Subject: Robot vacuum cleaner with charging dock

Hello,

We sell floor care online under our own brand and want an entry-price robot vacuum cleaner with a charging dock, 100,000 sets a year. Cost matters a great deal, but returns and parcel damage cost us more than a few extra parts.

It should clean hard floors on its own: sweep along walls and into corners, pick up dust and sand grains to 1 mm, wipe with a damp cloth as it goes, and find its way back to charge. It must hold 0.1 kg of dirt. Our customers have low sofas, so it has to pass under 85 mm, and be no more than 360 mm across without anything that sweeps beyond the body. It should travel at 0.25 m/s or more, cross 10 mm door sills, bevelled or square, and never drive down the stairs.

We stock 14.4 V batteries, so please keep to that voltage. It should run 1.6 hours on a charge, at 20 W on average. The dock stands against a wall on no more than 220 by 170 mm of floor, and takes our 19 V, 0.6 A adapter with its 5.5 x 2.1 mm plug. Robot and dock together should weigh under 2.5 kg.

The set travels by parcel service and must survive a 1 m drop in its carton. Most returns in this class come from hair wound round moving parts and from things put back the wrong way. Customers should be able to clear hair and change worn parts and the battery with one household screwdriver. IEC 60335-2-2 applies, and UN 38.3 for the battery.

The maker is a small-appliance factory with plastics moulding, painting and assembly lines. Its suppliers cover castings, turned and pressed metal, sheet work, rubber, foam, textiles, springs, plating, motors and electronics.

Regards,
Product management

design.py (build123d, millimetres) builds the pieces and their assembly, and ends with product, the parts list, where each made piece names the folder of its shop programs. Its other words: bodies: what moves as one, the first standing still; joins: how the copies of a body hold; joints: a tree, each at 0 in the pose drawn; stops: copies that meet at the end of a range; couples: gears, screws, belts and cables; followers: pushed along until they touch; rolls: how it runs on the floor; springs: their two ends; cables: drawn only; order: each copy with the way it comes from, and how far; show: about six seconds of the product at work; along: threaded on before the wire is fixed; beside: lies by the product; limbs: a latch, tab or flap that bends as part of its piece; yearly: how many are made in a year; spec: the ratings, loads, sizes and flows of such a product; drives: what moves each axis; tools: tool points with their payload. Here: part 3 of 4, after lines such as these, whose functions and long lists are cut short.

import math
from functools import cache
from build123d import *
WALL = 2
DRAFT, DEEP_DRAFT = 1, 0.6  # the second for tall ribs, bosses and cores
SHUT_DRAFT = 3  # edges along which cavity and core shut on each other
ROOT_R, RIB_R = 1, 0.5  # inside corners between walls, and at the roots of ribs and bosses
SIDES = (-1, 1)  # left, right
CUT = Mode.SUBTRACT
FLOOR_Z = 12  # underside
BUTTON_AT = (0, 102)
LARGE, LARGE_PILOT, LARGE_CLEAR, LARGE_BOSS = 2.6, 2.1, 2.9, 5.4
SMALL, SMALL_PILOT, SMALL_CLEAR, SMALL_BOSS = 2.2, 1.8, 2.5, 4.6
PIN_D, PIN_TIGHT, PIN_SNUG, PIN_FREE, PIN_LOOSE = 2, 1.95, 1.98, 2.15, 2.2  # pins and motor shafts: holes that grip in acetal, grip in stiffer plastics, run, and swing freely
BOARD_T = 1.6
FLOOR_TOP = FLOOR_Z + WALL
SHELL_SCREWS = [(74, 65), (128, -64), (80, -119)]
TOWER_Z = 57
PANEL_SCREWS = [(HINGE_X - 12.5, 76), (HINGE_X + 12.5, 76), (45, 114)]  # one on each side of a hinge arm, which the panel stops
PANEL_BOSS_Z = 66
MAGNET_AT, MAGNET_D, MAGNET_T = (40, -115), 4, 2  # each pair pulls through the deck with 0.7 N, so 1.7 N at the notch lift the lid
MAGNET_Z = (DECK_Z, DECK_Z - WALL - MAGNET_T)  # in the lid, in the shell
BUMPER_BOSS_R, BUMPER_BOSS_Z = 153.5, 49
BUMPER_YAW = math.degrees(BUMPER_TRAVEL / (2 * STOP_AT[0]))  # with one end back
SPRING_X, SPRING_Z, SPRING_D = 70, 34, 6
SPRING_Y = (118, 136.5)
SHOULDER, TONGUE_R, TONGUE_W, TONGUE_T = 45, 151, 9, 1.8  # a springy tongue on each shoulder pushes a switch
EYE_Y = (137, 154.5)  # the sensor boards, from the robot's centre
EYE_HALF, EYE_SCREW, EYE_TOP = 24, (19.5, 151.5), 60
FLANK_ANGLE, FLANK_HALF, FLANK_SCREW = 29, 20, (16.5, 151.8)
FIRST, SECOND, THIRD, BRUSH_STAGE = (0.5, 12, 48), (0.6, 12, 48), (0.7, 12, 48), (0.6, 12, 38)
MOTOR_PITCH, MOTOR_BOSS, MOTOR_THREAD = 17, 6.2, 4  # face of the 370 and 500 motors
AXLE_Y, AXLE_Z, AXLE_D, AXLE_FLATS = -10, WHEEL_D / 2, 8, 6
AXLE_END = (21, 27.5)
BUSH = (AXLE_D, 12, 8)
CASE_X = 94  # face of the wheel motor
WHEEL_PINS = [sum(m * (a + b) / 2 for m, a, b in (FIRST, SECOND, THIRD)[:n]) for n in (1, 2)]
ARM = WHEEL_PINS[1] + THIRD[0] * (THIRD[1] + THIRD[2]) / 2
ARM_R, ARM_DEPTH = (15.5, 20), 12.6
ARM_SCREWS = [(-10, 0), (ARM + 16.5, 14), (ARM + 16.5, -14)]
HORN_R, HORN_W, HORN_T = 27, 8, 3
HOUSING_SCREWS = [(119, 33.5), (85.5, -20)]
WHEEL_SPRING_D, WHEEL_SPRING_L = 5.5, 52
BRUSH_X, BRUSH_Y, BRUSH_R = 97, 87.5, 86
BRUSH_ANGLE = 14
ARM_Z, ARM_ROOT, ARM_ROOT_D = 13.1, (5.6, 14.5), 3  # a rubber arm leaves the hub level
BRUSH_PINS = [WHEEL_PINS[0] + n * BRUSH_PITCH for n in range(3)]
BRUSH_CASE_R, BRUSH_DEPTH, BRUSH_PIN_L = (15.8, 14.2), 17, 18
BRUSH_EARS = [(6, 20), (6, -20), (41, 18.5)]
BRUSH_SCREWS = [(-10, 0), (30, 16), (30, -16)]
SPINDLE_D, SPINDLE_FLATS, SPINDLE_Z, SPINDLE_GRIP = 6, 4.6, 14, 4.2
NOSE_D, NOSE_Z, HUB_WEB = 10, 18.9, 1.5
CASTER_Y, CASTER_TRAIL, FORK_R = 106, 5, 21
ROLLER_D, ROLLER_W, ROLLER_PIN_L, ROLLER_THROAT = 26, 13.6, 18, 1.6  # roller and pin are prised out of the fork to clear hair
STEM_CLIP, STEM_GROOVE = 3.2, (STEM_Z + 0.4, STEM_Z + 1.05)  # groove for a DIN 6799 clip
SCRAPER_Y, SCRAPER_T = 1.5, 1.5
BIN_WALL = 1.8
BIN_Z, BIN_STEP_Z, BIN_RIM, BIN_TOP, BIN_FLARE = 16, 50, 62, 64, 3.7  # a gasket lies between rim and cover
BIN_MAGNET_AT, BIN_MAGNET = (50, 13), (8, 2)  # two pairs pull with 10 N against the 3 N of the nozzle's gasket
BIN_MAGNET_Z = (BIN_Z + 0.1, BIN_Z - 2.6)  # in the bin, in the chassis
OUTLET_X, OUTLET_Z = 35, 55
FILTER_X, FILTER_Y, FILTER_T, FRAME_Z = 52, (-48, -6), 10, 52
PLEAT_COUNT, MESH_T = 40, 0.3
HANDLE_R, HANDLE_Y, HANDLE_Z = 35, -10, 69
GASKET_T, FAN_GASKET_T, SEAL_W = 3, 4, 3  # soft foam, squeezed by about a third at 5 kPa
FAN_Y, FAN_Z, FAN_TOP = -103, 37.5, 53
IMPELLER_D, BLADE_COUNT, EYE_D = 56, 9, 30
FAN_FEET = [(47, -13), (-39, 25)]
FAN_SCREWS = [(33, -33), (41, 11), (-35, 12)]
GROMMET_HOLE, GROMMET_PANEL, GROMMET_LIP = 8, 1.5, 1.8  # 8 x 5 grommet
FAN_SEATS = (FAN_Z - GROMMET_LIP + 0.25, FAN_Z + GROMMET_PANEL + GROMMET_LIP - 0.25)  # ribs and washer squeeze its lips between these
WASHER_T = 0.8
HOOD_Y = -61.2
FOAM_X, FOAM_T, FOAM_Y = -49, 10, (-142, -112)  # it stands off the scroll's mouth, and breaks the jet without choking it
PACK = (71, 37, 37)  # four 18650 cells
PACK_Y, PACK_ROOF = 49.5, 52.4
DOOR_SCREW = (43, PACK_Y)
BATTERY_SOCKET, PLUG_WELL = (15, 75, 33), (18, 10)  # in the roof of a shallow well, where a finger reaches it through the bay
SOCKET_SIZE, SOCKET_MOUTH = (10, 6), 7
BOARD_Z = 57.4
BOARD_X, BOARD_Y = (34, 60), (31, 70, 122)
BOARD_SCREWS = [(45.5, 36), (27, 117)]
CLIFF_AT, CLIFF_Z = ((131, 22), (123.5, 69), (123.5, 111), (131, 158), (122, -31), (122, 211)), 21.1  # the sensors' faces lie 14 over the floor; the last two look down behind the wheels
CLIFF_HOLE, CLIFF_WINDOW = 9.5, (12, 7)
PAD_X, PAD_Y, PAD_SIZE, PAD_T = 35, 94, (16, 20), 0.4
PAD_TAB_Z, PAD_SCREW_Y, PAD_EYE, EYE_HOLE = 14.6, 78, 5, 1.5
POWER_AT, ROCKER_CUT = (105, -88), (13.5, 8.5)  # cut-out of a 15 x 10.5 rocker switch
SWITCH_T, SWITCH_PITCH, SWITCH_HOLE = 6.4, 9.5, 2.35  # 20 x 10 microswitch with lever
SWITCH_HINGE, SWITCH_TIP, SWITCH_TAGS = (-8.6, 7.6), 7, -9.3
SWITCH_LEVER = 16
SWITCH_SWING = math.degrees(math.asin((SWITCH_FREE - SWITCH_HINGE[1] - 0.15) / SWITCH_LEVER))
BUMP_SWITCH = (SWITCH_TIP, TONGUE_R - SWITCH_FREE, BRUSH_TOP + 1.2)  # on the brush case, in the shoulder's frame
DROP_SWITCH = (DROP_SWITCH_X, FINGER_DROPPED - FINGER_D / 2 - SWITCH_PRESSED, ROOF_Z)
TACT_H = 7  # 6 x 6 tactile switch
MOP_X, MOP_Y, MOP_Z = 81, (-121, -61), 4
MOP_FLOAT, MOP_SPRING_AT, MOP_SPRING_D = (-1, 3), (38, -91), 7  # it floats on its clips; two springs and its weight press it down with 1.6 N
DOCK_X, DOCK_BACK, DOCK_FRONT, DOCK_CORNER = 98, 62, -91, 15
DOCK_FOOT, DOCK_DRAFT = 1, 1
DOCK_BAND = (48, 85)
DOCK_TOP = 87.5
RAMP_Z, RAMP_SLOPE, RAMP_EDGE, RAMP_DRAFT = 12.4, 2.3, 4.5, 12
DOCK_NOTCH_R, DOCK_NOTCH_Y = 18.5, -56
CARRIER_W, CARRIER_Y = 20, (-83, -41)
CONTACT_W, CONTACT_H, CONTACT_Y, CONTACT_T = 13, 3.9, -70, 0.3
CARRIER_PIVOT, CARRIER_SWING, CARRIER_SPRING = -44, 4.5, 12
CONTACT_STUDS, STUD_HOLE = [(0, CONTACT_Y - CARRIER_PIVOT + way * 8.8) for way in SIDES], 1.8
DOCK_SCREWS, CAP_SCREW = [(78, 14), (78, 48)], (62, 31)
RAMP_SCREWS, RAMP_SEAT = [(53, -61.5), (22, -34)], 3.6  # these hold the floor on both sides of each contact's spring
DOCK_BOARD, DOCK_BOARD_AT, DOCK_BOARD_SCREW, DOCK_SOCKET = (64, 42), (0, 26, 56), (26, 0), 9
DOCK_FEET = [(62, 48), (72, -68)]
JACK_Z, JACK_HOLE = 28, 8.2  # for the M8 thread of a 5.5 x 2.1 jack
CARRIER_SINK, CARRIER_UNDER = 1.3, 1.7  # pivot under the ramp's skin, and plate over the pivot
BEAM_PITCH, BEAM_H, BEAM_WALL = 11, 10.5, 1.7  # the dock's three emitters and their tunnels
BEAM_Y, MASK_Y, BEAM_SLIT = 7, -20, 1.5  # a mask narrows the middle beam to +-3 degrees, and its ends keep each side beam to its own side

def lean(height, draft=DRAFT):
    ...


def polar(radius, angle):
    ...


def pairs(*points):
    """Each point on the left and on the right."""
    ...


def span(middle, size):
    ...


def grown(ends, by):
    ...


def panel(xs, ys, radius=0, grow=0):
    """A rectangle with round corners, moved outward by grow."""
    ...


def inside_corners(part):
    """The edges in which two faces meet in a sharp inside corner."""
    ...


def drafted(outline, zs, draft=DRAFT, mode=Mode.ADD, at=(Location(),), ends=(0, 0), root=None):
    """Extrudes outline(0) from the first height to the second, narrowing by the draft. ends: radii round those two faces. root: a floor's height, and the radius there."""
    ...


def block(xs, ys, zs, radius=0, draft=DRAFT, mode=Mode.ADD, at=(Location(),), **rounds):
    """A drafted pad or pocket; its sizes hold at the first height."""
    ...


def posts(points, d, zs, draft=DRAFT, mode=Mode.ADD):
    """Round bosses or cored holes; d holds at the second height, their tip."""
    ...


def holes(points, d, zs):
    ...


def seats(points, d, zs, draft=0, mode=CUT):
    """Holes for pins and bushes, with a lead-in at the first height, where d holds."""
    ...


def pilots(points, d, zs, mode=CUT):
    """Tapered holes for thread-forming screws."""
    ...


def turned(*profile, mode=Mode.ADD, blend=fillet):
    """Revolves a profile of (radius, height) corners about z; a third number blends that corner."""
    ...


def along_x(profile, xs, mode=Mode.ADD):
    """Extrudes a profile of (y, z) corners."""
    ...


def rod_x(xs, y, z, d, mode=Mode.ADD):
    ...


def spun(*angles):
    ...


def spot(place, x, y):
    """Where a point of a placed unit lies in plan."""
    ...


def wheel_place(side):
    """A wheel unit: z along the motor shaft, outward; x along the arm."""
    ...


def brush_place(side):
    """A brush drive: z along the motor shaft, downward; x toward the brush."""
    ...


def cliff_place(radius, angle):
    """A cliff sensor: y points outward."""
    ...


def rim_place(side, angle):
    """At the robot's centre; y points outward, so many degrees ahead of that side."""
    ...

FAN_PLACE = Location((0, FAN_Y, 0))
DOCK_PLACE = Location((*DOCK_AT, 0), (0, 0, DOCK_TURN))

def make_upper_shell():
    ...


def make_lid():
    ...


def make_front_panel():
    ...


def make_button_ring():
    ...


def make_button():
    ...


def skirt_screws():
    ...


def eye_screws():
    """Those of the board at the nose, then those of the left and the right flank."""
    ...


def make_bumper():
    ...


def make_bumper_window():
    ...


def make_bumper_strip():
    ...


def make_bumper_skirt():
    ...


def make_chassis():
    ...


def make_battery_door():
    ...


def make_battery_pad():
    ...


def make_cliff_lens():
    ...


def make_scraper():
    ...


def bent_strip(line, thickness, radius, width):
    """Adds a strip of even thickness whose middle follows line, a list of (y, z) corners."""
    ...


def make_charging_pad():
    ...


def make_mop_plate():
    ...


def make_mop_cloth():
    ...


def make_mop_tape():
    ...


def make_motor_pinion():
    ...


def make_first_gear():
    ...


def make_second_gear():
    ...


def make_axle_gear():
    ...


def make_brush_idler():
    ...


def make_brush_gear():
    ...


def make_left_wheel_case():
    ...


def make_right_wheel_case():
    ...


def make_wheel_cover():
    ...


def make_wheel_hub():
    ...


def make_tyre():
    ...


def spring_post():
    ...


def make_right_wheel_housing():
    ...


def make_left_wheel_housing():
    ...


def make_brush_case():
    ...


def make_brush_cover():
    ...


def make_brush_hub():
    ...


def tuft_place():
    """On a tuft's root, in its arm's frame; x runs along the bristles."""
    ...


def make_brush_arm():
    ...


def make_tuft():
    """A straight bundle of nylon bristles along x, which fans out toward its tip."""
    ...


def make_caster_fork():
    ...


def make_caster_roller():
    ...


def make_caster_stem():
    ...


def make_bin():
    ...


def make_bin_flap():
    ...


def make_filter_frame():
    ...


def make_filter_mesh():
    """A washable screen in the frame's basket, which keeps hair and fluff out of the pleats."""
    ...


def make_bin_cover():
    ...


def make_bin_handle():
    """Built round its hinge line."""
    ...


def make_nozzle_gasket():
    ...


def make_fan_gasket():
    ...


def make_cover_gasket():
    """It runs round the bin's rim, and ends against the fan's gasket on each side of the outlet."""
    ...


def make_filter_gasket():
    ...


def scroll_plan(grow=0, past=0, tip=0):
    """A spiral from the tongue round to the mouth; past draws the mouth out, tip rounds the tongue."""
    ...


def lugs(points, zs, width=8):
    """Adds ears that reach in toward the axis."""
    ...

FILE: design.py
def make_fan_scroll():
    floor = FAN_Z + WALL
    with BuildPart() as scroll:
        drafted(lambda grow: scroll_plan(WALL + grow, grow), (FAN_Z, FAN_TOP))
        lugs(FAN_FEET, (FAN_Z, FAN_Z + GROMMET_PANEL), 13)
        posts(FAN_SCREWS, LARGE_BOSS, (FAN_Z, FAN_TOP))
        for x, y in FAN_SCREWS:
            block((IMPELLER_D / 2, math.hypot(x, y)), span(0, 1.6), (FAN_Z, FAN_TOP), at=spun(math.degrees(math.atan2(y, x))))
        drafted(lambda grow: scroll_plan(grow, 3, ROOT_R - grow), (floor, FAN_TOP), -DRAFT, CUT, ends=(ROOT_R, 0))
        pilots(FAN_SCREWS, LARGE_PILOT, (FAN_TOP, floor))
        holes(FAN_FEET, GROMMET_HOLE, (FAN_Z, floor))
        holes([(0, 0)], MOTOR_BOSS + 0.1, (FAN_Z, floor))
        holes([(side * MOTOR_PITCH / 2, 0) for side in SIDES], 2.7, (FAN_Z, floor))
    return scroll.part


def hood_plan(grow=0, past=0):
    """A funnel from the bin's outlet to the fan's eye."""
    half, front, eye = OUTLET_X + grow, HOOD_Y - FAN_Y + past, EYE_D / 2 + 3 + grow
    with BuildSketch() as plan:
        with BuildLine():
            back = ThreePointArc(polar(eye, 190), (0, -eye), polar(eye, -10))
            Polyline(back @ 1, (half, front - past - 5), (half, front), (-half, front), (-half, front - past - 5), back @ 0)
        make_face()
        fillet(plan.vertices().group_by(Axis.Y)[0], 10 - grow)
    return plan.sketch


def make_fan_cover():
    zs, front = (FAN_TOP, OUTLET_Z), HOOD_Y - FAN_Y
    with BuildPart() as cover:
        for plan in (scroll_plan(WALL), hood_plan(WALL)):
            extrude(plan.moved(Location((0, 0, FAN_TOP))), WALL, dir=(0, 0, 1))
        lugs(FAN_SCREWS, zs)
        block(span(0, 2 * OUTLET_X + 8), (front - WALL, front), (OUTLET_Z - 4, OUTLET_Z), draft=0)  # seat of the gasket
        posts([(0, 0)], EYE_D, zs[::-1], 25, CUT)
        holes(FAN_SCREWS, LARGE_CLEAR, zs)
    return cover.part


def hood_room(mode=CUT):
    drafted(lambda grow: hood_plan(grow, 2 + grow), (OUTLET_Z, BIN_TOP), SHUT_DRAFT, mode, ends=(0, ROOT_R))


def make_fan_hood():
    front, flange = HOOD_Y - FAN_Y, (OUTLET_Z, OUTLET_Z + WALL)
    with BuildPart() as hood:
        drafted(lambda grow: hood_plan(WALL + grow, grow), (OUTLET_Z, BIN_TOP + WALL))
        block(span(0, 2 * OUTLET_X + 8), (front - WALL, front), (OUTLET_Z, BIN_TOP + 4))  # seat of the gasket
        for x, y in FAN_SCREWS:
            block((EYE_D / 2, math.hypot(x, y) + 4), span(0, 8), flange, 3.9, 0, at=spun(math.degrees(math.atan2(y, x))))
        hood_room()
        holes(FAN_SCREWS, LARGE_CLEAR, flange)
    return hood.part


def blade_plan(grow=0):
    """A blade that leans back from the clockwise turn."""
    spine = [(EYE_D / 2 - 3, 0), (EYE_D / 2 + 5, 30), (IMPELLER_D / 2 - 0.9, 55)]
    with BuildSketch() as plan:
        SlotArc(Edge.make_three_point_arc(*[polar(*point) for point in spine]), 1.3 + 2 * grow)
    return plan.sketch


def make_impeller():
    disc = FAN_Z + WALL + 2.8
    with BuildPart() as impeller:
        posts([(0, 0)], IMPELLER_D + 2, (disc, disc + 1.5), 0)
        posts([(0, 0)], 5.4, (disc + 1.5, disc + 6), 4)
        drafted(blade_plan, (disc + 1.5, FAN_TOP - 0.7), at=spun(*range(0, 360, 360 // BLADE_COUNT)))
        fillet(inside_corners(impeller.part), 0.7 * ROOT_R)
        posts([(0, 0)], IMPELLER_D, (disc, FAN_TOP), 0, Mode.INTERSECT)
        seats([(0, 0)], PIN_SNUG, (disc, disc + 6))
    return impeller.part


def make_exhaust_foam():
    with BuildPart() as foam:
        block(FOAM_Y, (FLOOR_TOP, OUTLET_Z), (0, FOAM_T), 1, 0)
    return foam.part


# ---------------------------------------------------------------- dock

def tower_plan(z, inset=0, forward=0):
    """The tower's outline at a height; forward draws its front out toward the ramp."""
    return panel((-DOCK_X, DOCK_X), (-forward, DOCK_BACK), DOCK_CORNER, -inset - lean(z - DOCK_FOOT, DOCK_DRAFT))


def tower(zs, inset=0, mode=Mode.ADD, radius=0):
    drafted(lambda grow: tower_plan(zs[0], inset - grow), zs, DOCK_DRAFT, mode, ends=(0, radius))


def ramp_plan(grow=0):
    half, front, notch = DOCK_X - 0.3 + grow, DOCK_FRONT - grow, DOCK_NOTCH_R - grow
    back, corner, horn = DOCK_CORNER + 8, DOCK_CORNER + grow, 9 + grow
    with BuildSketch() as plan:
        with BuildLine():
            right = FilletPolyline((half, back), (half, front), (notch, front), (notch, DOCK_NOTCH_Y), radius=[corner, horn])
            mirror(right, Plane.YZ)
            ThreePointArc((notch, DOCK_NOTCH_Y), (0, DOCK_NOTCH_Y + notch), (-notch, DOCK_NOTCH_Y))
            Line((half, back), (-half, back))
        make_face()
    return plan.sketch


def ramp_place():
    """Lies on the ramp's top, under the tower's front."""
    return Location((0, 0, RAMP_Z), (RAMP_SLOPE, 0, 0))


def dock_form(inset=0):
    """Ramp and tower as one solid; with an inset, the room in them."""
    flare, foot = 11 + inset, DOCK_FOOT - bool(inset)
    sweep_in = [(flare * (1 - math.sin(a)), RAMP_Z - 1 - inset + flare * (1 - math.cos(a))) for a in map(math.radians, (12, 25, 38, 51, 64, 77, 90))]
    with BuildPart() as form:
        drafted(lambda grow: ramp_plan(grow - inset + lean(DOCK_FOOT - foot, RAMP_DRAFT)), (foot, RAMP_Z + 1), RAMP_DRAFT)
        split(bisect_by=Plane(ramp_place()).offset(-inset), keep=Keep.BOTTOM)
        top = form.faces().sort_by(Axis.Z)[-1]
        fillet(top.edges().filter_by(lambda e: e.center().Y < DOCK_CORNER), RAMP_EDGE - inset)
        with BuildPart():
            sections = [tower_plan(z, inset, forward).moved(Location((0, 0, z))) for forward, z in sweep_in]
            loft(sections)
            drafted(lambda grow: tower_plan(foot, inset - grow, sweep_in[0][0]), (foot, sweep_in[0][1]), DOCK_DRAFT)
            tower((sweep_in[-1][1], DOCK_BAND[0] - inset), inset, radius=ROOT_R * bool(inset))
    return form.part


def carrier_place(side):
    """On a contact carrier's pivot, square to the ramp."""
    return ramp_place() * Location((side * PAD_X, CARRIER_PIVOT, -WALL - CARRIER_SINK))


def jack_place():
    """In the right end, so that the dock's back can stand against a wall."""
    return Location((DOCK_X - lean(JACK_Z - DOCK_FOOT, DOCK_DRAFT), DOCK_BACK / 2, JACK_Z), (0, 90 - DOCK_DRAFT, 0))


def make_dock_body():
    deck = DOCK_BAND[0]
    board = pairs((DOCK_BOARD_SCREW[0], DOCK_BOARD_AT[1]))
    with BuildPart() as body:
        add(dock_form())
        add(dock_form(WALL), mode=CUT)
        with Locations(ramp_place()), Locations(*pairs((PAD_X, sum(CARRIER_Y) / 2))):
            Box(CARRIER_W, CARRIER_Y[1] - CARRIER_Y[0], 4 * WALL, mode=CUT)
        with BuildPart():  # lip inside the band
            tower((deck, deck + 2.5), WALL + 0.15)
            drafted(lambda grow: tower_plan(deck, WALL + 1.6 - grow), (deck, deck + 2.5), -3, CUT)
        posts(board, LARGE_BOSS, (deck, DOCK_BOARD_AT[2]))
        pilots(board, LARGE_PILOT, (DOCK_BOARD_AT[2], deck))
        posts(pairs(CAP_SCREW), 9, (deck, DOCK_BAND[1] - 10))
        posts(pairs(CAP_SCREW), 5.6, (deck - WALL, DOCK_BAND[1] - 10 - WALL), mode=CUT)
        holes(pairs(CAP_SCREW), LARGE_CLEAR, (deck, DOCK_BAND[1]))
        posts(pairs(*DOCK_SCREWS), LARGE_BOSS, (deck - WALL, deck - 18))
        pilots(pairs(*DOCK_SCREWS), LARGE_PILOT, (deck - 18, deck - WALL))
        for x, y in RAMP_SCREWS:
            skin = RAMP_Z - lean(y, RAMP_SLOPE)
            posts(pairs((x, y)), SMALL_BOSS, (skin - 1, RAMP_SEAT))
            pilots(pairs((x, y)), SMALL_PILOT, (RAMP_SEAT, skin - 1.5))
        block(span(0, 26), (DOCK_BACK - 16, DOCK_BACK - 7), (deck - WALL, deck), 3, 0, CUT)  # the leads come up here
        with Locations(jack_place()):
            Cylinder(JACK_HOLE / 2, 4 * WALL, mode=CUT)
    return body.part


def make_dock_band():
    with BuildPart() as band:
        tower(DOCK_BAND)
        tower(DOCK_BAND, WALL, CUT)
    return band.part


def make_dock_cap():
    under = DOCK_BAND[1]
    with BuildPart() as cap:
        tower((under, DOCK_TOP))
        fillet(cap.edges().group_by(Axis.Z)[-1], 1.2)
        with BuildPart():  # lip inside the band
            drafted(lambda grow: tower_plan(under, WALL + 0.15 - grow), (under, under - 2.5), 3)
            drafted(lambda grow: tower_plan(under, WALL + 1.6 - grow), (under, under - 2.5), -3, CUT)
        posts(pairs(CAP_SCREW), LARGE_BOSS, (under, under - 10))
        pilots(pairs(CAP_SCREW), LARGE_PILOT, (under - 10, under))
    return cap.part


def carrier_spring_place(side):
    """The foot of a carrier's spring, on the dock's floor."""
    point = (carrier_place(side) * Location((0, -CARRIER_SPRING, 0))).position
    return Location((point.X, point.Y, DOCK_FOOT + 1.6))


def make_dock_floor():
    top, seat = DOCK_FOOT + 1.6, DOCK_BAND[0] - 18
    with BuildPart() as floor:
        for plan in (ramp_plan(-WALL - 0.55), tower_plan(top, WALL + 0.2)):
            extrude(plan.moved(Location((0, 0, DOCK_FOOT))), top - DOCK_FOOT, dir=(0, 0, 1))
        posts(pairs(*DOCK_SCREWS), 9, (top, seat))
        posts(pairs(*DOCK_SCREWS), 5.6, (DOCK_FOOT, seat - WALL), mode=CUT)
        holes(pairs(*DOCK_SCREWS), LARGE_CLEAR, (top, seat))
        holes(pairs(CAP_SCREW), 7, (DOCK_FOOT, top))  # the cap is screwed on last, through these, when the leads are plugged in
        posts(pairs(*RAMP_SCREWS), 7.6, (top, RAMP_SEAT), 0)
        holes(pairs(*RAMP_SCREWS), SMALL_BOSS + 0.2, (DOCK_FOOT, top))
        holes(pairs(*RAMP_SCREWS), SMALL_CLEAR, (top, RAMP_SEAT))
        for side in SIDES:
            block((side * (DOCK_NOTCH_R + 4), side * (RAMP_SCREWS[0][0] - 2.8)), span(RAMP_SCREWS[0][1], 1.4), (top, top + 1.8))  # a rib beside the spring
            pivot, spring = carrier_place(side).position, carrier_spring_place(side).position
            for way in SIDES:  # saddles for the carrier's pins
                x = pivot.X + way * (CARRIER_W / 2 + 1)
                block(span(x, 1.8), span(pivot.Y, 6), (top, pivot.Z + 0.6))
                rod_x(span(x, 3), pivot.Y, pivot.Z, 2.5, CUT)
                block(span(x, 3), span(pivot.Y, 2.5), (pivot.Z, pivot.Z + 1), draft=0, mode=CUT)
            posts([(spring.X, spring.Y)], 3.4, (top, top + 1.6), 10)
    return floor.part


def contact_line():
    """The contact in its carrier's frame: two flanges under the carrier and a hump through it."""
    y, under, top = CONTACT_Y - CARRIER_PIVOT, CARRIER_UNDER - CONTACT_T / 2, WALL + CARRIER_SINK + CONTACT_H - CONTACT_T / 2
    half = [(11.2, under), (5.6, under), (5.6, top - 2.4), (3.2, top)]
    return [(y - dy, z) for dy, z in half] + [(y + dy, z) for dy, z in half[::-1]]


def carrier_blank(stud=1.6):
    """A carrier as moulded, round its pivot; the studs are staked over the contact afterwards."""
    top, under, half = WALL + CARRIER_SINK, CARRIER_UNDER, CARRIER_W / 2 - 0.3
    front, back = (y - CARRIER_PIVOT for y in grown(CARRIER_Y, -0.3))
    with BuildPart() as carrier:
        along_x([(front, under), (back, under), (back, top), (front + 1.6, top), (front, top - 0.7)], (-half, half))
        for side in SIDES:
            block((side * (half - 1.4), side * half), (front, back), (under, 0.1), draft=0)
            block((side * (half - 1.4), side * half), span(0, 4), (0.1, -1.2), draft=0)
            rod_x((side * (half - 1), side * (half + 2.4)), 0, 0, 2.3)
        block((-half, half), (front, front + 1.4), (under, 0.1), draft=0)
        block(span(0, 8), (front - 1.8, front), (CARRIER_SINK, 0.1), draft=0)  # a lug stops it under the ramp
        block(span(0, CONTACT_W + 0.4), span(CONTACT_Y - CARRIER_PIVOT, 12), (under, top), draft=0, mode=CUT)
        posts([(0, -CARRIER_SPRING)], 3.4, (under, under - 1.2), 10)
        posts(CONTACT_STUDS, 1.6, (under, under - stud), 0)
    return carrier.part


def make_contact_carrier():
    under = CARRIER_UNDER - CONTACT_T
    with BuildPart() as carrier:
        add(carrier_blank(CONTACT_T))
        posts(CONTACT_STUDS, 2.6, (under, under - 0.5), 0)  # staked heads
    return carrier.part


def make_dock_contact():
    with BuildPart() as contact:
        bent_strip(contact_line(), CONTACT_T, 2 * CONTACT_T, CONTACT_W)
        holes(CONTACT_STUDS, STUD_HOLE, (0, 2))
    return contact.part


def beam_room(mode=Mode.ADD):
    """The room between the beam guide's outer walls."""
    block(span(0, 3 * BEAM_PITCH - BEAM_WALL), (MASK_Y - 4, BEAM_Y + 6), (0, BEAM_H), 0, SHUT_DRAFT, mode)


def make_beam_guide():
    """Fins and a mask keep the left, middle and right beams apart; it stands on the dock's board."""
    outer, top, half = span(0, 3 * BEAM_PITCH + BEAM_WALL), BEAM_H + BEAM_WALL, BEAM_PITCH + 1
    with BuildPart() as guide:
        block(outer, (-3, BEAM_Y + 2), (0, top), 0, SHUT_DRAFT)
        block(span(0, 2 * DOCK_BOARD_SCREW[0] + 8), (-2.8, 2.8), (0, BEAM_WALL), 1, 0)
        beam_room(CUT)
        block((-half, half), (MASK_Y, 0), (BEAM_H, top))
        for side in SIDES:
            block(span(side * BEAM_PITCH / 2, BEAM_WALL), (MASK_Y + 1, BEAM_Y + 1), (BEAM_H, 0))
            block((side * (BEAM_SLIT - lean(BEAM_H)) / 2, side * half), (MASK_Y, MASK_Y + BEAM_WALL), (BEAM_H, 0))
        fillet(inside_corners(guide.part).filter_by(lambda edge: edge.length > 4), BEAM_WALL / 2)
        holes(pairs(DOCK_BOARD_SCREW), LARGE_CLEAR, (0, BEAM_WALL))
    return guide.part


# ---------------------------------------------------------------- bare circuit boards

MAIN_OUTLINE = [(-BOARD_X[1], BOARD_Y[0]), (BOARD_X[1], BOARD_Y[0]), (BOARD_X[1], BOARD_Y[1]), (BOARD_X[0], BOARD_Y[1]),
                (BOARD_X[0], BOARD_Y[2]), (-BOARD_X[0], BOARD_Y[2]), (-BOARD_X[0], BOARD_Y[1]), (-BOARD_X[1], BOARD_Y[1])]
EYE_OUTLINE = [(-EYE_HALF, EYE_Y[0]), (EYE_HALF, EYE_Y[0]), (EYE_HALF, EYE_Y[1]), (-EYE_HALF, EYE_Y[1])]
FLANK_OUTLINE = [(-9, EYE_Y[0]), (9, EYE_Y[0]), (FLANK_HALF, EYE_Y[0] + 9), (FLANK_HALF, EYE_Y[1]), (-FLANK_HALF, EYE_Y[1]), (-FLANK_HALF, EYE_Y[0] + 9)]
CLIFF_OUTLINE = [(-12.5, -4), (12.5, -4), (12.5, 10), (-12.5, 10)]
DOCK_OUTLINE = [(x * DOCK_BOARD[0] / 2, y * DOCK_BOARD[1] / 2) for x, y in ((-1, -1), (1, -1), (1, 1), (-1, 1))]
BOARD_CORNER = 1


def bare_board(outline, *openings):
    with BuildPart() as board:
        with BuildSketch() as plan:
            Polygon(*outline, align=None)
            fillet(plan.vertices(), BOARD_CORNER)
        extrude(amount=BOARD_T)
        for points, d in openings:
            holes(points, d, (0, BOARD_T))
    return board.part


def make_main_board():
    return bare_board(MAIN_OUTLINE, (pairs(*BOARD_SCREWS), LARGE + 0.1))


def make_bumper_board():
    return bare_board(EYE_OUTLINE, (pairs(EYE_SCREW), SMALL + 0.2))


def make_flank_board():
    return bare_board(FLANK_OUTLINE, (pairs(FLANK_SCREW), SMALL + 0.2))


def make_cliff_board():
    return bare_board(CLIFF_OUTLINE, (pairs((CLIFF_HOLE, 0)), SMALL + 0.2), ([(0, 1.9), (0, -1.9)], 2.5))  # the last two take the sensor's clips


def make_dock_board():
    return bare_board(DOCK_OUTLINE, (pairs(DOCK_BOARD_SCREW), LARGE + 0.1))


# ---------------------------------------------------------------- springs and bought parts

BUMPER_SPRING = dict(wire=0.4, outer=SPRING_D, active_coils=7, free_length=24, fitted_length=SPRING_Y[1] - SPRING_Y[0], ends="closed")
WHEEL_SPRING = dict(wire=0.6, outer=WHEEL_SPRING_D, active_coils=36, free_length=31, initial_tension=1.2, fitted_length=WHEEL_SPRING_L, ends="hooks")  # each hook reaches 2 further than drawn, into notch and eye
MOP_SPRING = dict(wire=0.3, outer=MOP_SPRING_D, active_coils=3, free_length=12.5, fitted_length=FLOOR_Z - MOP_Z - WALL, ends="closed")
CONTACT_SPRING = dict(wire=0.45, outer=5, active_coils=3, free_length=7.4, fitted_length=5.8, ends="closed")


def coil(wire, outer, fitted_length, **_):
    with BuildPart() as spring:
        posts([(0, 0)], outer, (0, fitted_length), 0)
        holes([(0, 0)], outer - 2 * wire, (0, fitted_length))
    return spring.part


def make_bumper_spring():
    return coil(**BUMPER_SPRING)


def make_wheel_spring():
    return coil(**WHEEL_SPRING)


def make_mop_spring():
    return coil(**MOP_SPRING)


def make_contact_spring():
    return coil(**CONTACT_SPRING)


def pan_head(head_d, head_h):
    """Adds a pan head with a cross recess."""
    turned((0, 0), (head_d / 2, 0), (head_d / 2, 0.55 * head_h), (head_d / 3, head_h), (0, head_h))
    block(span(0, 0.55 * head_d), span(0, 0.12 * head_d), (head_h, 0.4 * head_h), draft=0, mode=CUT, at=spun(0, 90))


def make_tapping_screw(d, length):
    with BuildPart() as screw:
        pan_head(1.9 * d, 0.83 * d)
        turned((0, 0), (d / 2, 0), (d / 2, 0.8 * d - length), (0.1 * d, -length), (0, -length))
    return screw.part


def make_machine_screw(d, length, head_d, head_h):
    with BuildPart() as screw:
        pan_head(head_d, head_h)
        turned((0, 0), (d / 2, 0), (d / 2, 0.12 * d - length), (0.38 * d, -length), (0, -length))
    return screw.part


def make_round(d, length, bore=0):
    """Pins, magnets and bushes."""
    with BuildPart() as piece:
        posts([(0, 0)], d, (0, length), 0)
        chamfer(piece.edges().filter_by(GeomType.CIRCLE), 0.2)
        if bore:
            holes([(0, 0)], bore, (0, length))
    return piece.part


def make_grommet():
    """The panel's top lies on z = 0."""
    with BuildPart() as grommet:
        for lip in ((0, GROMMET_LIP), (-GROMMET_PANEL, -GROMMET_PANEL - GROMMET_LIP)):
            posts([(0, 0)], 12, lip, 0)
        fillet(grommet.edges().filter_by(GeomType.CIRCLE), 0.7)
        posts([(0, 0)], GROMMET_HOLE, (0, -GROMMET_PANEL), 0)
        holes([(0, 0)], 5, (GROMMET_LIP, -GROMMET_PANEL - GROMMET_LIP))
    return grommet.part


def make_washer():
    with BuildPart() as washer:
        posts([(0, 0)], 9, (0, WASHER_T), 0)
        holes([(0, 0)], 3.2, (0, WASHER_T))
    return washer.part


def make_stem_clip():
    with BuildPart() as clip:
        with BuildSketch():
            Circle(3.5)
            Circle(STEM_CLIP / 2, mode=CUT)
            with Locations((2, 0)):
                Rectangle(4, 2.7, mode=CUT)
        extrude(amount=0.6)
    return clip.part


def motor_can(d, length, thread):
    """Adds a motor's can behind z = 0, with its boss and two threads."""
    posts([(0, 0)], d, (0, -length), 0)
    posts([(0, 0)], MOTOR_BOSS, (0, 1.8), 0)
    holes([(0, 0)], PIN_D + 0.06, (2, -length - 10))
    holes([(0, side * MOTOR_PITCH / 2) for side in SIDES], thread, (0, -MOTOR_THREAD))


def motor_threads(d, pitch):
    return [{"male": False, "d": d, "pitch": pitch, "from": [0, side * MOTOR_PITCH / 2, 0], "to": [0, side * MOTOR_PITCH / 2, -MOTOR_THREAD]} for side in SIDES]


WHEEL_MOTOR_L, BRUSH_MOTOR_L, FAN_MOTOR_L = 30.8, 19.5, 18

def make_wheel_motor():
    tail = -WHEEL_MOTOR_L - BOARD_T
    with BuildPart() as motor:
        posts([(0, 0)], 22, (-WHEEL_MOTOR_L, tail), 0)  # encoder board, with its Hall sensor and lead terminal
        block((7.5, 9), span(0, 4), (tail, tail - 3.5), draft=0)
        block((-10.5, -7.5), span(0, 8), (tail, tail - 3.5), draft=0)
        motor_can(24.4, WHEEL_MOTOR_L, 3)
    return motor.part


def make_wheel_rotor():
    tail = -WHEEL_MOTOR_L - BOARD_T - 0.8
    with BuildPart() as rotor:
        posts([(0, 0)], PIN_D, (8.5, tail), 0)
        posts([(0, 0)], 13, (tail, tail - 3), 0)  # magnet disc
    return rotor.part


def make_brush_motor():
    with BuildPart() as motor:
        block(span(0, 0.5), span(0, 2), (-BRUSH_MOTOR_L, -BRUSH_MOTOR_L - 2.5), draft=0, at=[Location((-10, y)) for y in (-3, 3)])
        motor_can(32, BRUSH_MOTOR_L, 2.5)
    return motor.part


def make_fan_motor():
    with BuildPart() as motor:
        block((11, 14), span(0, 8), (-FAN_MOTOR_L, 4 - FAN_MOTOR_L), draft=0)  # lead terminal
        motor_can(24.4, FAN_MOTOR_L, 2.5)
    return motor.part


def make_rotor(behind, ahead):
    with BuildPart() as rotor:
        posts([(0, 0)], PIN_D, (-behind, ahead), 0)
    return rotor.part


def make_battery():
    with BuildPart() as pack:
        Box(*PACK, align=(Align.CENTER, Align.CENTER, Align.MIN))
        fillet(pack.edges().filter_by(Axis.X), 9)
    return pack.part


def make_filter_element():
    pitch = (2 * FILTER_X - 4) / PLEAT_COUNT
    with BuildPart() as element:
        block(grown((-FILTER_X, FILTER_X), -0.05), grown(FILTER_Y, -0.05), (0, FILTER_T), draft=0)
        with BuildSketch(Plane.XZ.offset(-sum(FILTER_Y) / 2)):  # pleats
            with GridLocations(pitch, 0, PLEAT_COUNT, 1):
                Polygon((0, 0.6), (0.4 * pitch, FILTER_T), (-0.4 * pitch, FILTER_T), align=None)
            with GridLocations(pitch, 0, PLEAT_COUNT - 1, 1):
                Polygon((-0.4 * pitch, 0), (0.4 * pitch, 0), (0, FILTER_T - 0.6), align=None)
        extrude(amount=(FILTER_Y[1] - FILTER_Y[0]) / 2 - 1.5, both=True, mode=CUT)
    return element.part


def make_switch_case():
    with BuildPart() as case:
        block(span(0, 19.8), (-2.9, 7.3), (0, SWITCH_T), 0.4, 0)
        holes([(way * SWITCH_PITCH / 2, 0) for way in SIDES], SWITCH_HOLE, (0, SWITCH_T))
        holes([SWITCH_HINGE], 1.3, span(SWITCH_T / 2, 3.8))
        block(span(-2.5, 2.9), (4.5, 7.3), span(SWITCH_T / 2, 2.1), draft=0, mode=CUT)
        block(span(0, 0.5), (SWITCH_TAGS, -2.9), span(SWITCH_T / 2, 3.2), draft=0, at=[Location((x, 0)) for x in (-8, 0.8, 8)])
    return case.part


def make_switch_lever():
    with BuildPart() as lever:
        with Locations(Location((*SWITCH_HINGE, SWITCH_T / 2), (0, 0, SWITCH_SWING))):
            Cylinder(0.6, 3.6)
            with Locations((SWITCH_LEVER / 2, 0, 0)):
                Box(SWITCH_LEVER, 0.3, 3.6)
        with Locations((-2.5, 7.6, SWITCH_T / 2)):  # plunger
            Cylinder(1, 2.5, rotation=(90, 0, 0))
    return lever.part


def make_tact_body():
    with BuildPart() as body:
        block(span(0, 6), span(0, 6), (0, 3.5), draft=0)
        block(span(0, 9), span(0, 0.7), (0, 0.3), draft=0, at=[Location((0, y)) for y in (-2.25, 2.25)])
        holes([(0, 0)], 3.7, (2.2, 3.5))
    return body.part


def make_tact_button():
    with BuildPart() as button:
        posts([(0, 0)], 3.5, (2.7, TACT_H), 0)
    return button.part


def make_rocker_housing():
    end = ROCKER_CUT[0] / 2 - 0.2
    with BuildPart() as housing:
        block(span(0, 15), span(0, 10.5), (0, 1.5), 1, 0)
        block(span(0, ROCKER_CUT[0] - 0.3), span(0, ROCKER_CUT[1] - 0.3), (0, -10.5), draft=0)
        with BuildSketch(Plane.XZ):  # snap wedges
            Polygon((end, -WALL), (end, -6.8), (end + 0.75, -WALL - 0.2), align=None)
            mirror(about=Plane.YZ)
        extrude(amount=1.9, both=True)
        block(span(0, 11.2), span(0, 6.8), (-4, 1.5), draft=0, mode=CUT)
        with Locations((0, 0, 0.75)):
            Cylinder(0.65, 7.7, rotation=(90, 0, 0), mode=CUT)
        block(span(0, 0.8), span(0, 2.8), (-10.5, -16.5), draft=0, at=[Location((x, 0)) for x in (0, 5)])
    return housing.part


def make_rocker():
    with BuildPart() as rocker:
        with BuildSketch(Plane.XZ.rotated((0, -11, 0)).move(Location((0, 0, 0.75)))):
            Circle(5.4)
            Polygon((0, 1), (-5.4, 2.1), (-5.4, -2), (5.4, -2), (5.4, 2.1), align=None, mode=Mode.INTERSECT)
        extrude(amount=3.25, both=True)
        with Locations((0, 0, 0.75)):
            Cylinder(0.6, 7.6, rotation=(90, 0, 0))
    return rocker.part


def make_battery_socket():
    """The panel's underside lies on z = 0, and the mouth faces down."""
    xs, ys = (span(0, size) for size in SOCKET_SIZE)
    with BuildPart() as socket:
        block(xs, ys, (-SOCKET_MOUTH, 9), draft=0)
        block(grown(xs, 2), ys, (-1.2, 0), draft=0)
        with BuildSketch(Plane.XZ):  # snap wedges
            Polygon((xs[1] - 0.1, WALL), (xs[1] + 0.7, WALL + 0.2), (xs[1] - 0.1, 7), align=None)
            mirror(about=Plane.YZ)
        extrude(amount=1.5, both=True)
        block(grown(xs, -0.8), grown(ys, -0.8), (-SOCKET_MOUTH, -1), draft=0, mode=CUT)
        block(span(0, 0.6), span(0, 0.6), (-1, 1 - SOCKET_MOUTH), draft=0, at=[Location((x, 0)) for x in (-2.5, 0, 2.5)])
    return socket.part


def make_jack():
    with BuildPart() as jack:
        turned((0, -13), (3.25, -13), (3.25, -8), (4, -8), (4, 0), (5, 0), (5, 2), (2.9, 2), (2.9, -7), (1, -7), (1, 0), (0, 0))
    return jack.part


def make_jack_nut():
    with BuildPart() as nut:
        with BuildSketch():
            RegularPolygon(6.5, 6, major_radius=False)
            Circle(4, mode=CUT)
        extrude(amount=4)
    return nut.part


def make_foot():
    with BuildPart() as foot:
        posts([(0, 0)], 8.4, (0, -DOCK_FOOT), 38)
    return foot.part


# ---------------------------------------------------------------- assembly

def down(x, y, z):
    """A screw driven from above."""
    return Location((x, y, z))


def up(x, y, z):
    """A screw driven from below."""
    return Location((x, y, z), (180, 0, 0))


def switch_place(side, x, y, z):
    """A microswitch lying flat with its lever forward and the lever's tip inward."""
    return Location((side * x, y, z)) if side < 0 else Location((side * x, y, z + SWITCH_T), (0, 180, 0))


def brush_turn(side):
    return Location((side * BRUSH_X, BRUSH_Y, ARM_Z), (0, 0, 90 - side * (90 - BRUSH_ANGLE)))


def brush_shafts(side):
    """The four shafts of a brush drive from the motor on, each turned as the brush stands."""
    turns = [-side * BRUSH_ANGLE]
    for _, pinion, wheel in (BRUSH_STAGE, BRUSH_STAGE, FIRST):
        turns.insert(0, -turns[0] * wheel / pinion)
    return [brush_place(side) * Location((x, 0, 0), (0, 0, turn)) for x, turn in zip((0, *BRUSH_PINS), turns)]


WHEELS, BRUSHES, CARRIERS = ([place(side) for side in SIDES] for place in (wheel_place, brush_place, carrier_place))
CLIFFS, FLANKS = [cliff_place(*at) for at in CLIFF_AT], [rim_place(side, FLANK_ANGLE) for side in SIDES]
SWITCHES = [switch_place(side, *DROP_SWITCH) for side in SIDES] + [rim_place(side, SHOULDER) * switch_place(side, *BUMP_SWITCH) for side in SIDES]
BOARD_TOP = BOARD_Z + BOARD_T
POWER_PLACE = up(*POWER_AT, FLOOR_Z)
FAN_MOTOR_PLACE = Location((0, FAN_Y, FAN_Z), (0, 0, 90))
HORN_X, HORN_Z = CASE_X + HORN_T / 2, AXLE_Z + HORN_R

if __name__ == "__main__":
    slim, small, short, large, long = (make_tapping_screw(*size) for size in ((SMALL, 11), (SMALL, 6.5), (SMALL, 5), (LARGE, 8), (LARGE, 10)))
    m3, m25 = make_machine_screw(3, 5, 5.6, 2.4), make_machine_screw(2.5, 5, 5, 2.1)  # with a nylon locking patch
    pin_12, pin_14, pin_18 = (make_round(PIN_D, length) for length in (12, 14, BRUSH_PIN_L))
    flank_board, mop_spring, brush_arm = make_flank_board(), make_mop_spring(), make_brush_arm()
    magnet, bin_magnet, grommet, washer = make_round(MAGNET_D, MAGNET_T), make_round(*BIN_MAGNET), make_grommet(), make_washer()
    pinion, first_gear, second_gear, axle_gear = make_motor_pinion(), make_first_gear(), make_second_gear(), make_axle_gear()
    wheel_cover, wheel_hub, tyre, bush = make_wheel_cover(), make_wheel_hub(), make_tyre(), make_round(*BUSH[1:], BUSH[0])
    wheel_motor, wheel_rotor, wheel_spring = make_wheel_motor(), make_wheel_rotor(), make_wheel_spring()
    brush_case, brush_cover, brush_idler, brush_gear = make_brush_case(), make_brush_cover(), make_brush_idler(), make_brush_gear()
    brush_motor, brush_rotor, brush_hub, tuft = make_brush_motor(), make_rotor(BRUSH_MOTOR_L, 8.5), make_brush_hub(), make_tuft()
    switch_case, switch_lever, bumper_spring = make_switch_case(), make_switch_lever(), make_bumper_spring()
    cliff_lens, cliff_board, charging_pad = make_cliff_lens(), make_cliff_board(), make_charging_pad()
    battery_pad, mop_tape, foot = make_battery_pad(), make_mop_tape(), make_foot()
    carrier, contact, contact_spring = make_contact_carrier(), make_dock_contact(), make_contact_spring()
    here, axle, motor_screws = Location(), Location((ARM, 0, 0)), [down(0, side * MOTOR_PITCH / 2, WALL) for side in SIDES]
    rotor_shafts, first_shafts, idler_shafts, spindles = map(list, zip(*[brush_shafts(side) for side in SIDES]))
    upright, forward = Location((0, 0, 0), (90, 0, 0)), (-90, 0, 0)
    assembly = Compound(children=[
        here * make_chassis(),  # Chassis-1
        here * make_upper_shell(),  # Upper shell-1
        here * make_front_panel(),  # Front panel-1
        here * make_lid(),  # Lid-1
        Location(BUTTON_AT) * make_button_ring(),  # Button ring-1
        Location(BUTTON_AT) * make_button(),  # Button-1
        *[Location((x, y, z)) * magnet for z in MAGNET_Z for x, y in pairs(MAGNET_AT)],  # Lid magnet
        *[up(x, y, PANEL_BOSS_Z - WALL) * large for x, y in pairs(*PANEL_SCREWS)],  # Panel screw
        *[up(x, y, TOWER_Z - WALL) * large for x, y in pairs(*SHELL_SCREWS)],  # Shell screw
        here * make_bumper(),  # Bumper-1
        here * make_bumper_window(),  # Bumper window-1
        here * make_bumper_strip(),  # Bumper strip-1
        here * make_bumper_skirt(),  # Bumper skirt-1
        *[up(x, y, BUMPER_BOSS_Z - WALL) * small for x, y in skirt_screws()],  # Skirt screw
        Location((0, 0, BUMPER_BOSS_Z - BOARD_T)) * make_bumper_board(),  # Bumper board-1
        *[place * Location((0, 0, BUMPER_BOSS_Z - BOARD_T)) * flank_board for place in FLANKS],  # Flank board
        *[up(x, y, BUMPER_BOSS_Z - BOARD_T) * small for x, y in eye_screws()],  # Bumper board screw
        *[Location((side * SPRING_X, SPRING_Y[0], SPRING_Z), forward) * bumper_spring for side in SIDES],  # Bumper spring
        *[place * switch_case for place in SWITCHES],  # Microswitch
        *[place * switch_lever for place in SWITCHES],  # Microswitch lever
        *[down(*spot(place, x, 0), z + SWITCH_T) * slim for places, x, z in ((SWITCHES[:2], SWITCH_PITCH / 2, DROP_SWITCH[2]), (SWITCHES[2:], -SWITCH_PITCH / 2, BUMP_SWITCH[2])) for place in places],  # Switch screw
        WHEELS[0] * make_left_wheel_case(),  # Left wheel case-1
        WHEELS[1] * make_right_wheel_case(),  # Right wheel case-1
        *[unit * wheel_cover for unit in WHEELS],  # Wheel cover
        *[unit * Location((ARM, 0, ARM_DEPTH)) * bush for unit in WHEELS],  # Axle bush
        *[unit * down(x, y, ARM_DEPTH + WALL) * small for unit in WHEELS for x, y in ARM_SCREWS],  # Wheel case screw
        *[unit * wheel_motor for unit in WHEELS],  # Wheel motor
        *[unit * wheel_rotor for unit in WHEELS],  # Wheel rotor
        *[unit * place * m3 for unit in WHEELS for place in motor_screws],  # Wheel motor screw
        *[place * pinion for place in WHEELS + rotor_shafts],  # Motor pinion
        *[place * first_gear for place in [unit * Location((WHEEL_PINS[0], 0, 0)) for unit in WHEELS] + first_shafts],  # First gear
        *[unit * Location((WHEEL_PINS[1], 0, 0)) * second_gear for unit in WHEELS],  # Second gear
        *[unit * axle * axle_gear for unit in WHEELS],  # Axle gear
        *[unit * Location((x, 0, 0)) * pin_14 for unit in WHEELS for x in WHEEL_PINS],  # Wheel gear pin
        *[unit * axle * wheel_hub for unit in WHEELS],  # Wheel hub
        *[unit * axle * tyre for unit in WHEELS],  # Tyre
        *[unit * down(ARM, 0, AXLE_END[1] + 1.8) * large for unit in WHEELS],  # Wheel screw
        here * make_left_wheel_housing(),  # Left wheel housing-1
        here * make_right_wheel_housing(),  # Right wheel housing-1
        *[down(x, y, AXLE_Z + WALL) * large for x, y in pairs(*HOUSING_SCREWS)],  # Housing screw
        *[Location((side * HORN_X, spring_post(), HORN_Z), forward) * wheel_spring for side in SIDES],  # Wheel spring
        *[unit * brush_case for unit in BRUSHES],  # Brush case
        *[unit * brush_cover for unit in BRUSHES],  # Brush cover
        *[unit * down(x, y, BRUSH_DEPTH + WALL) * small for unit in BRUSHES for x, y in BRUSH_SCREWS],  # Brush case screw
        *[unit * brush_motor for unit in BRUSHES],  # Brush motor
        *[unit * brush_rotor for unit in BRUSHES],  # Brush rotor
        *[unit * place * m25 for unit in BRUSHES for place in motor_screws],  # Brush motor screw
        *[place * brush_idler for place in idler_shafts],  # Brush idler
        *[place * brush_gear for place in spindles],  # Brush gear
        *[unit * Location((x, 0, 0)) * pin_18 for unit in BRUSHES for x in BRUSH_PINS],  # Brush gear pin
        *[unit * up(x, y, 0) * large for unit in BRUSHES for x, y in BRUSH_EARS],  # Brush drive screw
        *[brush_turn(side) * brush_hub for side in SIDES],  # Brush hub
        *[brush_turn(side) * turn * brush_arm for side in SIDES for turn in spun(0, 120, 240)],  # Brush arm
        *[brush_turn(side) * turn * tuft_place() * tuft for side in SIDES for turn in spun(0, 120, 240)],  # Bristle tuft
        *[up(x, y, SPINDLE_Z - HUB_WEB) * small for x, y in pairs((BRUSH_X, BRUSH_Y))],  # Brush screw
        Location((0, CASTER_Y, 0)) * make_caster_fork(),  # Caster fork-1
        Location((0, CASTER_Y, 0)) * make_caster_stem(),  # Caster stem-1
        Location((0, CASTER_Y, STEM_GROOVE[0])) * make_stem_clip(),  # Stem clip-1
        Location((0, CASTER_Y - CASTER_TRAIL, ROLLER_D / 2), (0, 90, 0)) * make_caster_roller(),  # Caster roller-1
        Location((-ROLLER_PIN_L / 2, CASTER_Y - CASTER_TRAIL, ROLLER_D / 2), (0, 90, 0)) * make_round(PIN_D, ROLLER_PIN_L),  # Roller pin-1
        here * make_bin(),  # Bin-1
        here * make_bin_flap(),  # Bin flap-1
        here * make_filter_frame(),  # Filter frame-1
        Location((0, 0, FRAME_Z + BIN_WALL - FILTER_T)) * make_filter_element(),  # Filter element-1
        Location((0, 0, FRAME_Z + BIN_WALL - FILTER_T - MESH_T)) * make_filter_mesh(),  # Filter mesh-1
        Location((0, 0, FRAME_Z - GASKET_T)) * make_filter_gasket(),  # Filter gasket-1
        *[Location((x, y, z)) * bin_magnet for z in BIN_MAGNET_Z for x, y in pairs(BIN_MAGNET_AT)],  # Bin magnet
        here * make_bin_cover(),  # Bin cover-1
        Location((0, 0, BIN_TOP - GASKET_T)) * make_cover_gasket(),  # Cover gasket-1
        Location((0, HANDLE_Y, HANDLE_Z)) * make_bin_handle(),  # Bin handle-1
        *[Location((side * HANDLE_R - 6, HANDLE_Y, HANDLE_Z), (0, 90, 0)) * pin_12 for side in SIDES],  # Handle pin
        Location((0, 0, FLOOR_TOP)) * make_nozzle_gasket(),  # Nozzle gasket-1
        Location((0, SCRAPER_Y, 0)) * upright * make_scraper(),  # Scraper-1
        Location((0, HOOD_Y + FAN_GASKET_T, 0)) * upright * make_fan_gasket(),  # Fan gasket-1
        FAN_PLACE * make_fan_scroll(),  # Fan scroll-1
        FAN_PLACE * make_fan_cover(),  # Fan cover-1
        FAN_PLACE * make_fan_hood(),  # Fan hood-1
        FAN_PLACE * make_impeller(),  # Impeller-1
        FAN_MOTOR_PLACE * make_fan_motor(),  # Fan motor-1
        FAN_MOTOR_PLACE * make_rotor(FAN_MOTOR_L, 11),  # Fan rotor-1
        *[FAN_MOTOR_PLACE * place * m25 for place in motor_screws],  # Fan motor screw
        *[FAN_PLACE * down(x, y, OUTLET_Z + WALL) * long for x, y in FAN_SCREWS],  # Hood screw
        *[FAN_PLACE * Location((x, y, FAN_Z + GROMMET_PANEL)) * grommet for x, y in FAN_FEET],  # Fan grommet
        *[FAN_PLACE * Location((x, y, FAN_SEATS[1])) * washer for x, y in FAN_FEET],  # Fan washer
        *[FAN_PLACE * down(x, y, FAN_SEATS[1] + WASHER_T) * large for x, y in FAN_FEET],  # Fan screw
        Location(Plane((FOAM_X - FOAM_T, 0, 0), x_dir=(0, 1, 0), z_dir=(1, 0, 0))) * make_exhaust_foam(),  # Exhaust foam-1
        Location((0, PACK_Y, FLOOR_TOP)) * make_battery(),  # Battery-1
        Location(BATTERY_SOCKET) * make_battery_socket(),  # Battery socket-1
        *[Location((side * 20, PACK_Y, PACK_ROOF - 2)) * battery_pad for side in SIDES],  # Battery pad
        here * make_battery_door(),  # Battery door-1
        *[up(x, y, FLOOR_Z) * large for x, y in pairs(DOOR_SCREW)],  # Door screw
        Location((0, 0, BOARD_Z)) * make_main_board(),  # Main board-1
        *[down(x, y, BOARD_TOP) * large for x, y in pairs(*BOARD_SCREWS)],  # Board screw
        Location((*BUTTON_AT, BOARD_TOP)) * make_tact_body(),  # Start switch-1
        Location((*BUTTON_AT, BOARD_TOP)) * make_tact_button(),  # Start switch plunger-1
        POWER_PLACE * make_rocker_housing(),  # Power switch-1
        POWER_PLACE * make_rocker(),  # Power rocker-1
        *[place * cliff_lens for place in CLIFFS],  # Cliff lens
        *[place * Location((0, 0, CLIFF_Z + BOARD_T), (0, 180, 0)) * cliff_board for place in CLIFFS],  # Cliff board
        *[place * down(CLIFF_HOLE, 0, CLIFF_Z + BOARD_T) * small for place in CLIFFS],  # Cliff screw
        *[Location(point) * charging_pad for point in pairs((PAD_X, PAD_Y))],  # Charging pad
        *[up(x, y, PAD_TAB_Z) * short for x, y in pairs((PAD_X, PAD_SCREW_Y))],  # Pad screw
        here * make_mop_plate(),  # Mop plate-1
        *[Location((x, y, MOP_Z + WALL)) * mop_spring for x, y in pairs(MOP_SPRING_AT)],  # Mop spring
        *[Location((0, sum(MOP_Y) / 2 + side * 20, 0)) * mop_tape for side in SIDES],  # Mop tape
        here * make_mop_cloth(),  # Mop cloth-1
        DOCK_PLACE * make_dock_body(),  # Dock body-1
        DOCK_PLACE * make_dock_band(),  # Dock band-1
        DOCK_PLACE * make_dock_cap(),  # Dock cap-1
        DOCK_PLACE * make_dock_floor(),  # Dock floor-1
        *[DOCK_PLACE * place * carrier for place in CARRIERS],  # Contact carrier
        *[DOCK_PLACE * place * contact for place in CARRIERS],  # Dock contact
        *[DOCK_PLACE * carrier_spring_place(side) * contact_spring for side in SIDES],  # Contact spring
        DOCK_PLACE * Location(DOCK_BOARD_AT) * make_dock_board(),  # Dock board-1
        DOCK_PLACE * Location(DOCK_BOARD_AT) * Location((0, 0, BOARD_T)) * make_beam_guide(),  # Beam guide-1
        *[DOCK_PLACE * Location(DOCK_BOARD_AT) * down(x, y, BOARD_T + BEAM_WALL) * long for x, y in pairs(DOCK_BOARD_SCREW)],  # Dock board screw
        *[DOCK_PLACE * up(x, y, DOCK_BAND[1] - 10 - WALL) * large for x, y in pairs(CAP_SCREW)],  # Cap screw
        *[DOCK_PLACE * up(x, y, DOCK_BAND[0] - 18 - WALL) * large for x, y in pairs(*DOCK_SCREWS)],  # Dock screw
        *[DOCK_PLACE * up(x, y, RAMP_SEAT - 1) * short for x, y in pairs(*RAMP_SCREWS)],  # Ramp screw
        DOCK_PLACE * jack_place() * make_jack(),  # Power jack-1
        DOCK_PLACE * jack_place() * Location((0, 0, -WALL - 4)) * make_jack_nut(),  # Jack nut-1
        *[DOCK_PLACE * Location((x, y, DOCK_FOOT)) * foot for x, y in pairs(*DOCK_FEET)],  # Dock foot
    ])


# ---------------------------------------------------------------- product

WHITE, BLACK, GEAR = "#f1f0f3 plastic", "#18181a plastic", "#ece8dc plastic"
UP, DOWN, AHEAD, BACK = [0, 0, 1], [0, 0, -1], [0, 1, 0], [0, -1, 0]
NAMES = {-1: "left", 1: "right"}
WHEEL_RATIO = math.prod(wheel / pinion for _, pinion, wheel in (FIRST, SECOND, THIRD))  # 64
BRUSH_RATIO = math.prod(wheel / pinion for _, pinion, wheel in (FIRST, BRUSH_STAGE, BRUSH_STAGE))  # 40
MOTOR_RPM, FAN_RPM = 6000, 15000
YAW = round(BUMPER_YAW - 0.02, 2)
RUN = 250


def made(name, material, finish, **more):
    return {name: {"folder": name.lower().replace(" ", "_"), "material": material, "finish": finish, **more}}


def bought(what, *names, **more):
    return {name: {"bought": what, **more} for name in names}


def copies(name, *numbers):
    return [f"{name}-{n}" for n in numbers]


def share(name, n, each):
    """The copies that belong to unit n."""
    return copies(name, *range((n - 1) * each + 1, n * each + 1))


def point(place, x=0, y=0, z=0):
    return [round(v, 3) for v in (place * Location((x, y, z))).position]


def way(place, x=0, y=0, z=0):
    return [round(a - b, 5) for a, b in zip((place * Location((x, y, z))).position, place.position)]


def put(names, origin=None, travel=60, **more):
    return {"put": [names] if isinstance(names, str) else names, **({"from": origin, "travel": travel} if origin else {}), **more}


def hinge(name, on, at, axis, **more):
    return {"name": name, "type": "hinge", "on": on, "moves": name, "at": at, "axis": axis, **more}


def slide(name, at, axis, travel, start=0, **more):
    return {"name": name, "type": "slide", "on": "chassis", "moves": name, "at": at, "axis": axis, "range": [start, travel], **more}


def mesh(follows, drive, stage, between):
    return {"follows": follows, "drive": drive, "ratio": -stage[2] / stage[1], "between": between}


def lead(colours, d, *through):
    """One cable for each core, laid round the same way."""
    cores, spread = [], 0 if len(colours) == 1 else 0.52 * d / math.sin(math.pi / len(colours))
    for k, colour in enumerate(colours):
        points, frame = [], Plane((0, 0, 0), z_dir=through[0][2])
        for body, at, heading in through:
            along = Vector(heading).normalized()
            normal = frame.z_dir.cross(along)
            across = frame.x_dir.rotate(Axis((0, 0, 0), normal), frame.z_dir.get_angle(along)) if normal.length > 0.001 else frame.x_dir
            frame = Plane(at, across, along)
            points.append([body, [round(c, 2) for c in frame.from_local_coords(polar(spread, 360 * k / len(colours)))], heading])
        cores.append({"d": d, "finish": f"{colour} plastic", "through": points})
    return cores


MICROSWITCH = "snap-action switch SS-5GL with hinge lever and solder tags, 5 A"
WHEEL_MOTOR = "brushed DC motor 370, 12 V, 6000 rpm, 3 mN m rated, 14 mN m at stall, with knurled shaft and Hall encoder"
BRUSH_MOTOR = "brushed DC motor RF-500, 12 V, 6000 rpm, 1.4 mN m rated, 7 mN m at stall, with knurled shaft"
FAN_MOTOR = "brushless motor 2418 with driver, ball bearings and knurled shaft, 14.4 V, 12 W, 15000 rpm"
TACT = "tactile switch 6 x 6 x 7, surface mount, 1.6 N"
ROCKER = "snap-in rocker switch KCD11, one pole, 3 A"

pieces = {}
for name in ("Upper shell", "Front panel", "Lid", "Bumper", "Dock body", "Dock cap", "Dock floor"):
    pieces |= made(name, "ABS", WHITE)
for name in ("Chassis", "Bumper skirt", "Battery door", "Wheel cover", "Wheel hub", "Left wheel housing", "Right wheel housing",
             "Brush case", "Fan scroll", "Fan cover", "Fan hood", "Mop plate", "Beam guide", "Contact carrier"):
    pieces |= made(name, "ABS", BLACK)
for name in ("Motor pinion", "Second gear", "Brush idler"):
    pieces |= made(name, "acetal (POM)", GEAR)
for name in ("Left wheel case", "Right wheel case", "Brush cover", "Caster fork"):  # these are plain bearings too
    pieces |= made(name, "acetal (POM)", BLACK)
for name in ("First gear", "Axle gear", "Brush gear", "Caster roller"):
    pieces |= made(name, "PA6", GEAR)
for name in ("Nozzle gasket", "Filter gasket", "Cover gasket", "Fan gasket", "Exhaust foam", "Battery pad"):
    pieces |= made(name, "foam", "dark grey foam")
for name in ("Main board", "Bumper board", "Flank board", "Cliff board", "Dock board"):
    pieces |= made(name, "FR4", "green")
for name in ("Bumper spring", "Wheel spring", "Mop spring", "Contact spring"):
    pieces |= made(name, "spring steel", "steel")
for name in ("Bumper window", "Dock band", "Cliff lens"):
    pieces |= made(name, "PC", "#121214 plastic")  # an infrared-passing grade
for name in ("Charging pad", "Dock contact"):
    pieces |= made(name, "phosphor bronze", "nickel")
for name in ("Bin cover", "Bin handle", "Filter frame"):
    pieces |= made(name, "ABS", "#6c7076 plastic")
